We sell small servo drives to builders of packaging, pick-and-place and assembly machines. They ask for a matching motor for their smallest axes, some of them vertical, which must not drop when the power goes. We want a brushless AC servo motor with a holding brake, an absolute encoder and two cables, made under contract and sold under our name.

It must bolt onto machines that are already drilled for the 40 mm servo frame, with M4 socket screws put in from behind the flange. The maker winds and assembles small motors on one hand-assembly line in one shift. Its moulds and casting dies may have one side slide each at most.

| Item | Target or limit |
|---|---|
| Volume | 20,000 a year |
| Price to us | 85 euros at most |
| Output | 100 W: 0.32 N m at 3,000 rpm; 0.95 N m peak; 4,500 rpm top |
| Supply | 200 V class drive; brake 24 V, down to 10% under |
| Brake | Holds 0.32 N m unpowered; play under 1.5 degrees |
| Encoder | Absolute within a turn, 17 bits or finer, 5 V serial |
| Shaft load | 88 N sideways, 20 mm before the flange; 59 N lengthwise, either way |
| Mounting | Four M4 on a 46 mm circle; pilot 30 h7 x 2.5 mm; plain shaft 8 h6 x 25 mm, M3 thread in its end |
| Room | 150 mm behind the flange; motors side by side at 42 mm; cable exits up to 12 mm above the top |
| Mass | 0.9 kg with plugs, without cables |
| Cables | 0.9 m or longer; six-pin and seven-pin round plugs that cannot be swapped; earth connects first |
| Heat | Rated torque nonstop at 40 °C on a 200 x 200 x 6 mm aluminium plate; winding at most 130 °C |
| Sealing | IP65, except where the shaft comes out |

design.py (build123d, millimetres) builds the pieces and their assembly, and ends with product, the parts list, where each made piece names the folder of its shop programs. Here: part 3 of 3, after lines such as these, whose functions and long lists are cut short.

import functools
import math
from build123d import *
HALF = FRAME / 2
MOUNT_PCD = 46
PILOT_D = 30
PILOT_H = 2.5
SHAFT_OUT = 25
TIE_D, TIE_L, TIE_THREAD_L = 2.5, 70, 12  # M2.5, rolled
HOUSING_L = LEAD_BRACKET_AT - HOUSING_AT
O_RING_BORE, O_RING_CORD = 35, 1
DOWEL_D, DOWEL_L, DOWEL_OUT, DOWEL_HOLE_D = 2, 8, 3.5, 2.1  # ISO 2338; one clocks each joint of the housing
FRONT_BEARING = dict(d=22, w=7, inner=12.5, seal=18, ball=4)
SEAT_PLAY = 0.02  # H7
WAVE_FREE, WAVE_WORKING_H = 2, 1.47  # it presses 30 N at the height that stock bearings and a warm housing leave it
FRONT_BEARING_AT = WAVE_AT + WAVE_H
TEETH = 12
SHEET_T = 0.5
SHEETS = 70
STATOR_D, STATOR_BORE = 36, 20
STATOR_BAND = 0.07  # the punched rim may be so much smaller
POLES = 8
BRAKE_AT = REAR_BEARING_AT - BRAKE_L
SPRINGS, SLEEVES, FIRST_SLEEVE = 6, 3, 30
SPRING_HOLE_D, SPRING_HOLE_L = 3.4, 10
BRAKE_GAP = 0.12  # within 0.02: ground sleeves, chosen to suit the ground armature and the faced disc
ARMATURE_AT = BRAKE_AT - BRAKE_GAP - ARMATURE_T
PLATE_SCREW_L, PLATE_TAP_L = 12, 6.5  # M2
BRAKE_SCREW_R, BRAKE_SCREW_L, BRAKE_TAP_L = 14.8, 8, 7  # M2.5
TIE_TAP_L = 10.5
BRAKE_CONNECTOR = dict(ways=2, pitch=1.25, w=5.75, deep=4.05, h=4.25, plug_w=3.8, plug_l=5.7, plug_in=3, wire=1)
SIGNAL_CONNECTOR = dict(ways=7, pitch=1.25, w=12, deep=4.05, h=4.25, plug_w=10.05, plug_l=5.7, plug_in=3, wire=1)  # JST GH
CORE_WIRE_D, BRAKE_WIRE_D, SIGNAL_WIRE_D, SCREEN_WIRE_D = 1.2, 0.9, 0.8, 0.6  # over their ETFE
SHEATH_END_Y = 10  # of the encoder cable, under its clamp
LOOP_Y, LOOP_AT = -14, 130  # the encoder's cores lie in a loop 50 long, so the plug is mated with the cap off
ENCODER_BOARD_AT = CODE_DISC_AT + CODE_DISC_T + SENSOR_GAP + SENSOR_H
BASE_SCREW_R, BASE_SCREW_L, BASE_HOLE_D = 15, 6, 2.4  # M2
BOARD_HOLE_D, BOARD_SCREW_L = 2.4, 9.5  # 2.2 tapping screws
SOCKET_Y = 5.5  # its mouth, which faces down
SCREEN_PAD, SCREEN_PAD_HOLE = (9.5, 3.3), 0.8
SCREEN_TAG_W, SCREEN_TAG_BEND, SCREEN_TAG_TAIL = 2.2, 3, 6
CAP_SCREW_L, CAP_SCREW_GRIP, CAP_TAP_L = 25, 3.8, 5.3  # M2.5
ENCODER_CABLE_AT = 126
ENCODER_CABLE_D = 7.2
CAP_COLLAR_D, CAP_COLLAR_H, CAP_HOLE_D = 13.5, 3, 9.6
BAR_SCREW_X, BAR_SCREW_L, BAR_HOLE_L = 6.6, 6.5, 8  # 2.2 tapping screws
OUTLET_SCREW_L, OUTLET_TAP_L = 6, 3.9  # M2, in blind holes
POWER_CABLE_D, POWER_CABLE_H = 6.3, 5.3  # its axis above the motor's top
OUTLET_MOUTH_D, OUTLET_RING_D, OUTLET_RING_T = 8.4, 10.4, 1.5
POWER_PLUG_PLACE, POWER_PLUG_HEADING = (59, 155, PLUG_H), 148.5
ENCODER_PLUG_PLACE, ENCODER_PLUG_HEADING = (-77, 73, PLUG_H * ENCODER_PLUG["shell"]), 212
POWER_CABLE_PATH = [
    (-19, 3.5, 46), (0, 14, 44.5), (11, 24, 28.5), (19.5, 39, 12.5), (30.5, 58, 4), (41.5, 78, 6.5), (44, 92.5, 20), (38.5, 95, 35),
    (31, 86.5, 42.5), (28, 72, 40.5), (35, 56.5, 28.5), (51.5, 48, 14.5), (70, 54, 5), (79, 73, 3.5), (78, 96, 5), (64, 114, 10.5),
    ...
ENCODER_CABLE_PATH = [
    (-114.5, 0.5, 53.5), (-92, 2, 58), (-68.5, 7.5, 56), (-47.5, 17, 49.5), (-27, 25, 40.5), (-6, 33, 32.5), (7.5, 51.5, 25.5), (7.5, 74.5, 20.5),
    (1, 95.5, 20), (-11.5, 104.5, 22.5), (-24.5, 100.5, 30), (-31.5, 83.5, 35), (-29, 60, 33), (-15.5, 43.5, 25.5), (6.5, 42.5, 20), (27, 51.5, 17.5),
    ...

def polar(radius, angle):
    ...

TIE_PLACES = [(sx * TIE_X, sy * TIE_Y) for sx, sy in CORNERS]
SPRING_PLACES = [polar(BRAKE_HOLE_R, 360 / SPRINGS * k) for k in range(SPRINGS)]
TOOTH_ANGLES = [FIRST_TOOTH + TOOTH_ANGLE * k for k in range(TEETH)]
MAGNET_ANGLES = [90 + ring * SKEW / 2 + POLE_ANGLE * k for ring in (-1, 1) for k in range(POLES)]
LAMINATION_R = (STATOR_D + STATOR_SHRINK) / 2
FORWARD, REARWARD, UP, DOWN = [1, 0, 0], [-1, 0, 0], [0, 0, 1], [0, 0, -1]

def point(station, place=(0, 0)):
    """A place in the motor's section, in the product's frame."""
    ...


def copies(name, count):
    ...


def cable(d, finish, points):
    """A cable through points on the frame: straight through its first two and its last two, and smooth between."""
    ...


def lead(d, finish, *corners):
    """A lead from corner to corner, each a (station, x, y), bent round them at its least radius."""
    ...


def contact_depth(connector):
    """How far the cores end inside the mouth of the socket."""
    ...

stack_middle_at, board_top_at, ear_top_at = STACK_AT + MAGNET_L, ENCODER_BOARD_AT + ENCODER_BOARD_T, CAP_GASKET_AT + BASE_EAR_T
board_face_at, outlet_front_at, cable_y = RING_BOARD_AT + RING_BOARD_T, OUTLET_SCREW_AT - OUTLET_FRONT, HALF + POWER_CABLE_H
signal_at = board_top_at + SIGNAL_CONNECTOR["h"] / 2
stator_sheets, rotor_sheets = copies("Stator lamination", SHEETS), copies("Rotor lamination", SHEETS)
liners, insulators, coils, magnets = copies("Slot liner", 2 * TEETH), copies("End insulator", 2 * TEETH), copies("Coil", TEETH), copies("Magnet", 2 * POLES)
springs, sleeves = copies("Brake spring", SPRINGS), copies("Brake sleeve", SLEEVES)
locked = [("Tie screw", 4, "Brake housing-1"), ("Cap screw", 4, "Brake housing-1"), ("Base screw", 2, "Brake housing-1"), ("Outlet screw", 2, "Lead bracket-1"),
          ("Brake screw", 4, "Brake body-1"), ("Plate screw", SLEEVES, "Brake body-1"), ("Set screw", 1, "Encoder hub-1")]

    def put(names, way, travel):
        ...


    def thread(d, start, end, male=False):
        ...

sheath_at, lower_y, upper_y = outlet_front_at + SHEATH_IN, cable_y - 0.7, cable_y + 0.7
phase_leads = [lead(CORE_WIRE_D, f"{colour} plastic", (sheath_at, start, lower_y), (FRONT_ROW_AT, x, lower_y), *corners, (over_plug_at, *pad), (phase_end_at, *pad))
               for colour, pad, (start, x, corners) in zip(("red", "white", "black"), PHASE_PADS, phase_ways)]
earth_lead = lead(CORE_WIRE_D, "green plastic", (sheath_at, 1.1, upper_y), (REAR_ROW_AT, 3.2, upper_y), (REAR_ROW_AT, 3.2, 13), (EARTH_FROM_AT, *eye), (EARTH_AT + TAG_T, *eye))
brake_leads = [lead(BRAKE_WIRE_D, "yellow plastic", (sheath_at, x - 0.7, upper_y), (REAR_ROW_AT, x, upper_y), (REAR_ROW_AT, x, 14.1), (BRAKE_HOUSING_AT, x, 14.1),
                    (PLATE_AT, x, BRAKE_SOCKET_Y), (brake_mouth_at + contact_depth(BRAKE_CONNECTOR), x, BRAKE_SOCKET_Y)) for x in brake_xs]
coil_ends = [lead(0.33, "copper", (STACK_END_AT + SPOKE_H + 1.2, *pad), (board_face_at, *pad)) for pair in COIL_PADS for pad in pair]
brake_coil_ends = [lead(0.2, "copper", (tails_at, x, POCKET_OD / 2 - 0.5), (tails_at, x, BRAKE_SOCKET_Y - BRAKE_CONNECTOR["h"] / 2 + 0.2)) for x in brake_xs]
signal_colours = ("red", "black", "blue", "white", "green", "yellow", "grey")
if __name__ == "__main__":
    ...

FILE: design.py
    signal_xs = [(k - (SIGNAL_CONNECTOR["ways"] - 1) / 2) * SIGNAL_CONNECTOR["pitch"] for k in range(SIGNAL_CONNECTOR["ways"])]
    signal_leads = [lead(SIGNAL_WIRE_D, f"{colour} plastic", (ENCODER_CABLE_AT, 0.7 * x, SHEATH_END_Y), (ENCODER_CABLE_AT, 0.7 * x, 7), (LOOP_AT, x, 0), (LOOP_AT, x, LOOP_Y),
                         (signal_at + 2, x, LOOP_Y), (signal_at, x, 1), (signal_at, x, SOCKET_Y + contact_depth(SIGNAL_CONNECTOR))) for colour, x in zip(signal_colours, signal_xs)]
    tag_hole_at, tag_side = ear_top_at + SCREEN_TAG_TAIL - SCREEN_TAG_W / 2, (BASE_SCREW_R, SCREEN_TAG_BEND + 2.2)
    screen_lead = lead(SCREEN_WIRE_D, "grey plastic", (ENCODER_BOARD_AT, *SCREEN_PAD), (signal_at, *SCREEN_PAD), (signal_at, *tag_side), (tag_hole_at, *tag_side),
                       (tag_hole_at, BASE_SCREW_R, SCREEN_TAG_BEND))

    def into(place, heading):
        """The last two points of a cable, inside its plug's clamp."""
        return [place, (round(place[0] + polar(9, heading)[0], 2), round(place[1] + polar(9, heading)[1], 2), place[2])]

    product = {
        "name": "AC servo motor, 40 mm frame, 100 W, with holding brake, encoder and two cables",
        "yearly": 20000,
        "part_of": "servo axis, fed by a drive in its cabinet",
        "pieces": {
            "Front bracket": {"folder": "front_bracket", "material": "aluminium A380", "finish": "aluminium"},
            "Stator housing": {"folder": "stator_housing", "material": "aluminium 6063-T6", "finish": "black paint"},
            "Lead bracket": {"folder": "lead_bracket", "material": "aluminium A380", "finish": "black paint"},
            "Brake housing": {"folder": "brake_housing", "material": "aluminium A380", "finish": "black paint",
                              "threads": [thread(TIE_D, (x, y, 0), (x, y, TIE_TAP_L - 1)) for x, y in TIE_PLACES]},
            "Tie screw": {"folder": "tie_screw", "material": "bolt steel 23MnB4", "finish": "blackened steel",
                          "threads": [thread(TIE_D, (0, 0, TIE_THREAD_L - TIE_L), (0, 0, -TIE_L), male=True)]},
            "Encoder cap": {"folder": "encoder_cap", "material": "PBT-GF30 V0", "finish": "black plastic"},
            "Cap gasket": {"folder": "cap_gasket", "material": "rubber FKM", "finish": "black rubber"},
            "Encoder grommet": {"folder": "encoder_grommet", "material": "rubber FKM", "finish": "black rubber"},
            "Cable clamp": {"folder": "cable_clamp", "material": "galvanised steel DX51D", "finish": "zinc steel"},
            "Power outlet": {"folder": "power_outlet", "material": "PBT-GF30 V0", "finish": "black plastic"},
            "Outlet gasket": {"folder": "outlet_gasket", "material": "rubber FKM", "finish": "black rubber"},
            "Power grommet": {"folder": "power_grommet", "material": "rubber FKM", "finish": "black rubber"},
            "Stator lamination": {"folder": "stator_lamination", "material": "electrical steel M400-50A", "finish": "steel"},
            "Slot liner": {"folder": "slot_liner", "material": "PET", "finish": "white plastic"},
            "End insulator": {"folder": "end_insulator", "material": "PA6-GF30 V0", "finish": "#e6dcc0 plastic"},
            "Connection board": {"folder": "connection_board", "material": "FR4", "finish": "green plastic"},
            "Shaft": {"folder": "shaft", "material": "alloy steel 42CrMo4", "finish": "bright steel"},
            "Rotor lamination": {"folder": "rotor_lamination", "material": "electrical steel M400-50A", "finish": "steel"},
            "Balance ring": {"folder": "balance_ring", "material": "brass C360", "finish": "brass"},
            "Brake body": {"folder": "brake_body", "material": "sintered steel", "finish": "steel"},  # soft magnetic iron powder with no carbon, pressed to 7.2 g/cm3
            "Brake spring": {"folder": "brake_spring", "material": "spring steel", "finish": "steel"},
            "Brake sleeve": {"folder": "brake_sleeve", "material": "stainless steel 303", "finish": "stainless steel"},
            "Armature": {"folder": "armature", "material": "steel DC01", "finish": "steel"},
            "Friction disc": {"folder": "friction_disc", "material": "bakelite", "finish": "#5a4632 plastic"},  # a phenolic friction compound, 0.35 to 0.45 on dry steel and never under 0.3
            "Brake plate": {"folder": "brake_plate", "material": "steel DC01", "finish": "steel"},
            "Brake hub": {"folder": "brake_hub", "material": "sintered steel", "finish": "steel"},
            "Encoder hub": {"folder": "encoder_hub", "material": "aluminium 6061-T6", "finish": "aluminium"},
            "Encoder base": {"folder": "encoder_base", "material": "PBT-GF30 V0", "finish": "dark grey plastic"},
            "Encoder board": {"folder": "encoder_board", "material": "FR4", "finish": "green plastic"},
            # Wire and tape are bought on reels and wound by the maker; each winding is drawn as one solid
            "Coil": {"bought": "enamelled copper wire 0.28 mm, grade 2, class H, 80 turns", "material": "copper", "finish": "copper", "grams": 4.1},
            "Brake coil": {"bought": "self-bonding enamelled copper wire 0.17 mm, 1200 turns, 24 V 8.9 W", "material": "copper", "finish": "copper", "grams": 18},
            "Potting": {"bought": "filled epoxy potting resin, class F, 1 W/m K", "material": "epoxy", "finish": "#2a2a2a plastic", "grams": 3.5},
            "Magnet": {"bought": "sintered NdFeB arc magnet N48SH, 17.5 x 5.5 x 2.5, nickel plated", "material": "NdFeB", "finish": "nickel", "grams": 1.5},
            "Magnet band": {"bought": "epoxy glass banding tape 0.1 mm", "material": "glass fibre", "finish": "#d8cf9a plastic", "grams": 0.4},
            "Code disc": {"bought": "chrome on glass code disc 22 x 8 x 1, absolute, reflective", "material": "glass", "finish": "chrome", "grams": 0.8},
            "Encoder sensor": {"bought": "reflective optical absolute encoder chip, 22 bit, BiSS, 5 V 0.2 W, 125 C, QFN 5 x 5", "material": "epoxy", "finish": "black plastic", "grams": 0.1},
            "Board socket": {"bought": "JST GH socket SM07B-GHS-TB, 7 ways, 50 V 1 A", "material": "PA9T", "finish": "white plastic", "grams": 0.25},
            "Wire plug": {"bought": "JST GH plug GHR-07V-S, 7 ways, 50 V 1 A", "material": "PBT", "finish": "white plastic", "grams": 0.15},
            "Phase socket": {"bought": "latching board socket, top entry, 3 ways at 5 mm, 250 V 5 A, 125 C", "material": "PA9T", "finish": "white plastic", "grams": 0.4},
            "Phase plug": {"bought": "latching crimp plug, 3 ways at 5 mm, 250 V 5 A, 125 C", "material": "PA9T", "finish": "white plastic", "grams": 0.4},
            "Brake socket": {"bought": "latching socket with solder tails, 2 ways at 1.25 mm, 50 V 1 A, 125 C", "material": "PA9T", "finish": "white plastic", "grams": 0.1},
            "Brake plug": {"bought": "latching crimp plug, 2 ways at 1.25 mm, 50 V 1 A, 125 C", "material": "PA9T", "finish": "white plastic", "grams": 0.1},
            "Power plug": {"bought": "circular plastic connector plug with cable clamp, 6 pins, earth leading, 250 V 10 A", "material": "PA6", "finish": "black plastic", "grams": 25},
            "Encoder plug": {"bought": "circular plastic connector plug with cable clamp, 7 pins, 50 V 3 A", "material": "PA6", "finish": "black plastic", "grams": 19},
            # Both bearings are ordered with rubber seals and clearance C3 (608-2RS C3, 698-2RS C3); balls, cage and seals are drawn as one with the outer ring
            "Front bearing inner ring": {"bought": "BEARING 608"},
            "Front bearing outer ring": {"bought": "BEARING 608"},
            "Rear bearing inner ring": {"bought": "BEARING 698"},
            "Rear bearing outer ring": {"bought": "BEARING 698"},
            "Wave washer": {"bought": f"wave spring washer for bearing 608, 21.6 x 17.8 x 0.3, {WAVE_FREE} mm free, 30 N at {WAVE_WORKING_H} mm",
                            "material": "spring steel", "finish": "bright steel", "grams": 0.277, "flexible": True},
            "Circlip": {"bought": "shaft circlip DIN 471 8 x 0.8, groove 7.6 x 0.9", "material": "spring steel", "finish": "blackened spring steel", "grams": 0.235, "flexible": True},
            "O-ring": {"bought": f"ORING {O_RING_BORE}x{O_RING_CORD}", "material": "rubber FKM"},
            "Power cable sleeve": {"bought": "crimp sleeve with flange 10 x 7.4, for 6.3 cable", "material": "brass, tinned", "finish": "tinned", "grams": 0.8},
            "Dowel": {"bought": f"ISO2338 {DOWEL_D}x{DOWEL_L}"},
            "Earth washer": {"bought": "DIN137 M2.5"},
            "Earth tag": {"bought": "solder tag M2.5, straight", "material": "brass, tinned", "finish": "tinned", "grams": 0.076},
            "Screen tag": {"bought": "solder tag M2, bent", "material": "brass, tinned", "finish": "tinned", "grams": 0.06},
            "Cap screw": {"bought": f"ISO4762 M2.5x{CAP_SCREW_L}", "finish": "blackened steel"},
            "Brake screw": {"bought": f"ISO4762 M2.5x{BRAKE_SCREW_L}"},
            "Plate screw": {"bought": f"ISO4762 M2x{PLATE_SCREW_L}"},
            "Base screw": {"bought": f"ISO4762 M2x{BASE_SCREW_L}"},
            "Outlet screw": {"bought": f"ISO7045 M2x{OUTLET_SCREW_L}", "finish": "blackened steel"},
            "Earth screw": {"bought": "ISO7045 M2.5x5"},
            "Board screw": {"bought": f"TAPPING 2.2x{BOARD_SCREW_L}"},
            "Clamp screw": {"bought": f"TAPPING 2.2x{BAR_SCREW_L}"},
            "Set screw": {"bought": "ISO4026 M2.5x3"},
            "Warning label": {"bought": "hot-surface warning label ISO 7010 W017, 18 x 18, self-adhesive polyester, 150 C", "material": "PET", "finish": "yellow plastic", "grams": 0.06},
        },
        "bodies": {
            "frame": ["Front bracket-1"],
            "rotor": ["Shaft-1", *rotor_sheets, *magnets, "Magnet band-1", *copies("Balance ring", 2), "Front bearing inner ring-1", "Rear bearing inner ring-1",
                      "Circlip-1", "Brake hub-1", "Encoder hub-1", "Set screw-1", "Code disc-1",
                      "Friction disc-1"],  # the disc also floats along its hub by half the brake's gap
            "armature": ["Armature-1"],
        },
        "joins": [
            *[[a, b, "glue"] for stack in (stator_sheets, rotor_sheets) for a, b in zip(stack, stack[1:])],  # bonding varnish
            *[[sheet, "Stator housing-1", "press"] for sheet in stator_sheets],  # shrunk in, with the housing at 170 C
            # The stack's whole rim is wetted with class F epoxy first; it cures with the potting, at 120 C, and so fills the gap that a hot housing opens
            *[[sheet, "Stator housing-1", "glue"] for sheet in (stator_sheets[0], stator_sheets[-1])],
            *[[name, stator_sheets[0], "glue"] for name in ("Potting-1", *insulators[:TEETH])],  # the potting resin bonds all of the winding
            *[[name, stator_sheets[-1], "glue"] for name in ("Potting-2", *insulators[TEETH:])],
            *[[name, insulator, "tie"] for name, insulator in zip(coils, insulators[TEETH:])],
            *[[liner, name, "glue"] for liner, name in zip(liners, coils + coils)],
            ["Connection board-1", "Potting-2", "glue"],
            *[[name, seat, "press"] for name, seat in zip(copies("Dowel", 4), ("Front bracket-1", "Lead bracket-1", "Lead bracket-1", "Brake body-1"))],
            *[[sheet, "Shaft-1", "glue"] for sheet in (rotor_sheets[0], rotor_sheets[-1])],
            *[[name, rotor_sheets[SHEETS // 4 + k // POLES * SHEETS // 2], "glue"] for k, name in enumerate(magnets)],
            *[["Magnet band-1", ring, "glue"] for ring in copies("Balance ring", 2)],
            *[[name, "Shaft-1", "press"] for name in (*copies("Balance ring", 2), "Front bearing inner ring-1", "Rear bearing inner ring-1")],
            ["Brake hub-1", "Shaft-1", "glue"], ["Rear bearing outer ring-1", "Brake housing-1", "glue"],  # retaining compound
            ["Circlip-1", "Shaft-1", "snap"],
            ["Brake coil-1", "Brake body-1", "glue"], ["Brake socket-1", "Brake body-1", "glue"],  # potted
            ["Code disc-1", "Encoder hub-1", "glue"],
            ["Encoder sensor-1", "Encoder board-1", "solder"], ["Board socket-1", "Encoder board-1", "solder"], ["Phase socket-1", "Connection board-1", "solder"],
            ["Wire plug-1", "Board socket-1", "snap"], ["Phase plug-1", "Phase socket-1", "snap"], ["Brake plug-1", "Brake socket-1", "snap"],
            ["Encoder grommet-1", "Encoder cap-1", "snap"],
            ["Warning label-1", "Brake housing-1", "glue"],  # its own adhesive
            ["Outlet gasket-1", "Stator housing-1", "glue"], ["Outlet gasket-1", "Lead bracket-1", "glue"],  # bedded in sealant, which closes the seam under it
            *[[screw, nut, "glue"] for name, count, nut in locked for screw in copies(name, count)],  # medium thread locker, which a key undoes
        ],
        "joints": [
            {"name": "shaft", "type": "hinge", "on": "frame", "moves": "rotor", "at": point(0), "axis": FORWARD, "after": {"brake": BRAKE_GAP}},
            {"name": "brake", "type": "slide", "on": "frame", "moves": "armature", "at": point(ARMATURE_AT), "axis": REARWARD, "range": [0, BRAKE_GAP]},  # the coil opens it, the springs close it
        ],
        "stops": [{"joint": "brake", "at": 0, "between": ["Armature-1", "Friction disc-1"]},
                  {"joint": "brake", "at": BRAKE_GAP, "between": ["Armature-1", "Brake body-1"]}],
        "springs": [{"copy": name, "from": ["frame", point(BRAKE_AT + SPRING_HOLE_L, place)], "to": ["armature", point(BRAKE_AT - BRAKE_GAP, place)]}
                    for name, place in zip(springs, SPRING_PLACES)],
        "drives": [
            {"joint": "shaft", "by": ["Coil-1", "Magnet-1"], "rated": 0.32, "peak": 0.95, "speed": 4500 * 6, "brake": True},
        ],
        "tools": [{"on": "Shaft-1", "at": point(-SHAFT_OUT), "payload_kg": 9}],

        # Supply, all from the drive in its cabinet:
        #   U, V, W  200 V class inverter, 1 A rated, 3 A peak: power plug, 0.5 mm2 cores, phase plug, connection board, four coils in series a phase, star point
        #   earth    power plug, green core, tag on bare metal of the lead bracket
        #   brake    24 V 0.37 A from the drive's brake relay, which has the clamp diode: power plug, two yellow cores, brake plug, brake coil
        #   encoder  5 V 0.1 A, RS-422 clock and data: encoder plug, three pairs, JST GH plug, encoder board, which also reports its temperature
        #   screen   encoder plug's middle pin, braid and drain wire, JST GH plug, encoder board, grey lead, tag under a screw in the brake housing
        # Nothing here hangs on the mains: the fuses, the current limit and the windings' overload protection are the drive's.
        # The stop button acts on the drive: it cuts U, V, W and the brake's 24 V, and the springs close the brake.
        "cables": [
            cable(POWER_CABLE_D, "#1c1a19 rubber", [point(sheath_at, (0, cable_y)), point(outlet_front_at - OUTLET_RING_T, (0, cable_y)), *POWER_CABLE_PATH,
                                                    *into(POWER_PLUG_PLACE, POWER_PLUG_HEADING)]),
            cable(ENCODER_CABLE_D, "#33302b rubber", [point(ENCODER_CABLE_AT, (0, SHEATH_END_Y)), point(ENCODER_CABLE_AT, (0, HALF + CAP_COLLAR_H)), *ENCODER_CABLE_PATH,
                                                      *into(ENCODER_PLUG_PLACE, ENCODER_PLUG_HEADING)]),
            *phase_leads, earth_lead, *brake_leads, *coil_ends, *brake_coil_ends, *signal_leads, screen_lead,
        ],
        "order": [
            {"group": "brake", "steps": [  # the disc is centred on a mandrel until the springs clamp it
                {"put": ["Brake body-1"]}, put("Dowel-4", REARWARD, 10), put("Brake coil-1", FORWARD, 20), put("Brake socket-1", UP, 10), put(springs, FORWARD, 15),
                put(sleeves, FORWARD, 10), put("Armature-1", FORWARD, 10), put("Friction disc-1", FORWARD, 10), put("Brake plate-1", FORWARD, 10),
                put(copies("Plate screw", SLEEVES), FORWARD, 15)]},
            {"group": "connection board", "steps": [{"put": ["Connection board-1"]}, put("Phase socket-1", REARWARD, 5)]},
            {"group": "wound stator", "steps": [  # the chain of teeth is opened for the winding, and the liners' flaps are shut after it
                {"put": stator_sheets[:1]}, *[put(sheet, REARWARD, 5) for sheet in stator_sheets[1:]], put(liners[:TEETH], REARWARD, 40), put(liners[TEETH:], REARWARD, 40),
                put(insulators[:TEETH], FORWARD, 10), put(insulators[TEETH:], REARWARD, 10), {"put": coils, "in_place": "wound"}, put("@connection board", REARWARD, 10),
                put("Stator housing-1", FORWARD, 50), {"put": copies("Potting", 2), "in_place": "poured"}]},
            {"group": "rotor", "steps": [
                {"put": ["Shaft-1"]}, put("Balance ring-2", FORWARD, 80), *[put(sheet, FORWARD, 80) for sheet in reversed(rotor_sheets)],
                *[put(name, [0, -round(polar(1, angle)[0], 3), round(polar(1, angle)[1], 3)], 5) for name, angle in zip(magnets, MAGNET_ANGLES)],
                put("Balance ring-1", FORWARD, 45), {"put": ["Magnet band-1"], "in_place": "wound"},
                put(["Front bearing inner ring-1", "Front bearing outer ring-1"], FORWARD, 40)]},
            {"group": "lead bracket", "steps": [
                {"put": ["Lead bracket-1"]}, put("Dowel-2", FORWARD, 10), put("Dowel-3", REARWARD, 10), put("O-ring-2", FORWARD, 10), put("O-ring-3", REARWARD, 10)]},
            {"group": "outlet", "steps": [  # grommet and crimped sleeve come on the cable
                {"put": ["Power outlet-1"]}, put("Power grommet-1", DOWN, 12), put("Power cable sleeve-1", DOWN, 12)]},
            {"group": "encoder board", "steps": [{"put": ["Encoder board-1"]}, put("Encoder sensor-1", FORWARD, 5), put("Board socket-1", REARWARD, 5)]},
            {"group": "cap", "steps": [  # the cable is threaded through the grommet and clamped
                {"put": ["Encoder cap-1"]}, put("Encoder grommet-1", UP, 10), put("Cable clamp-1", FORWARD, 25), put(copies("Clamp screw", 2), FORWARD, 30)]},
            # The motor is stacked on its flange, so each piece lies in its seat until the next holds it
            {"put": ["Front bracket-1"]},
            put("Dowel-1", REARWARD, 10),
            put("O-ring-1", REARWARD, 10),
            put("Wave washer-1", REARWARD, 20),
            put("@rotor", REARWARD, 45),
            put("@wound stator", REARWARD, 110),
            put("@lead bracket", REARWARD, 70),
            put("Outlet gasket-1", UP, 10),
            put("@outlet", UP, 15),  # the cores, with their contacts crimped on, go through the bush, and then into their plugs
            put(copies("Outlet screw", 2), UP, 15),
            put("Earth tag-1", REARWARD, 10),
            put("Earth washer-1", REARWARD, 10),
            put("Earth screw-1", REARWARD, 10),
            put("Phase plug-1", REARWARD, 10),
            put("Brake hub-1", REARWARD, 45),
            put("@brake", REARWARD, 50),  # by hand force, with hub and disc in view
            {"put": ["Brake plug-1"], "path": [[BRAKE_CONNECTOR["plug_in"] + 0.5, 0, 0], [0, 0, 15]]},
            # Pressed by its inner ring, with 3 kN at most. The shaft's tip stands on an anvil under the nest, so the floating front bearing feels only its wave washer
            put(["Rear bearing inner ring-1", "Rear bearing outer ring-1"], REARWARD, 15),
            put("Brake housing-1", REARWARD, 50),
            put(copies("Brake screw", 4), REARWARD, 15),  # crosswise to 0.5 N m, since they clamp the rear bearing
            put(copies("Tie screw", 4), FORWARD, 80),
            put("Warning label-1", UP, 10),
            put("Circlip-1", REARWARD, 10),
            put("Encoder hub-1", REARWARD, 10),
            put("Set screw-1", UP, 20),
            put("Code disc-1", REARWARD, 5),  # nudged until its track runs true, and then cured by UV light
            put("Encoder base-1", REARWARD, 15),
            put("Screen tag-1", REARWARD, 15),
            put(copies("Base screw", 2), REARWARD, 20),
            put("@encoder board", REARWARD, 10),
            put(copies("Board screw", 2), REARWARD, 10),
            put("Cap gasket-1", REARWARD, 20),
            {"put": ["Wire plug-1"], "path": [[0, 0, -SIGNAL_CONNECTOR["plug_in"] - 0.5], [-10, 0, 0]]},
            put("@cap", REARWARD, 30),
            put(copies("Cap screw", 4), REARWARD, 35),
            put(["Power plug-1", "Encoder plug-1"], UP, 30),  # their pins are crimped on the cores and their clamps closed on the sheaths
        ],
        "show": [
            {"move": {"brake": BRAKE_GAP}, "seconds": 0.5},
            {"move": {"shaft": 1080}, "seconds": 2},
            {"move": {"shaft": 990}, "seconds": 0.6},
            {"move": {"shaft": 900}, "seconds": 0.6},
            {"move": {"shaft": 0}, "seconds": 1.8},
            {"move": {"brake": 0}, "seconds": 0.5},
        ],
        "tolerances": {
            "Stator lamination": {"features": [{"at": [*polar(LAMINATION_R, TOOTH_ANGLES[1]), SHEET_T / 2], "size": [-STATOR_BAND, 0]}]},
            "Stator housing": {"features": [{"at": [STATOR_D / 2, 0, HOUSING_L / 2], "size": "JS6"}]},
            "Front bracket": {"features": [{"at": [PILOT_D / 2, 0, -PILOT_H / 2], "size": "h7"},
                                           {"at": [(FRONT_BEARING["d"] + SEAT_PLAY) / 2, 0, FRONT_BEARING_AT], "size": [-SEAT_PLAY, 0]}]},  # 22 H7
        },
        "spec": {
            "grams": 740 + 49,
            "volts": 200, "watts": 100, "ip": 65,  # IP65 except at the shaft's passage, which only the front bearing's seals close
            "mates": [["Front bracket-1", f"PCD {MOUNT_PCD}"]],
            "loads": [{"on": "Shaft-1", "newtons": 88, "way": [0, 0, -1], "at": point(-20)}, {"on": "Shaft-1", "newtons": 59, "way": REARWARD, "at": point(-SHAFT_OUT)},
                      {"joint": "shaft", "newton_metres": 0.95}],
        },
    }
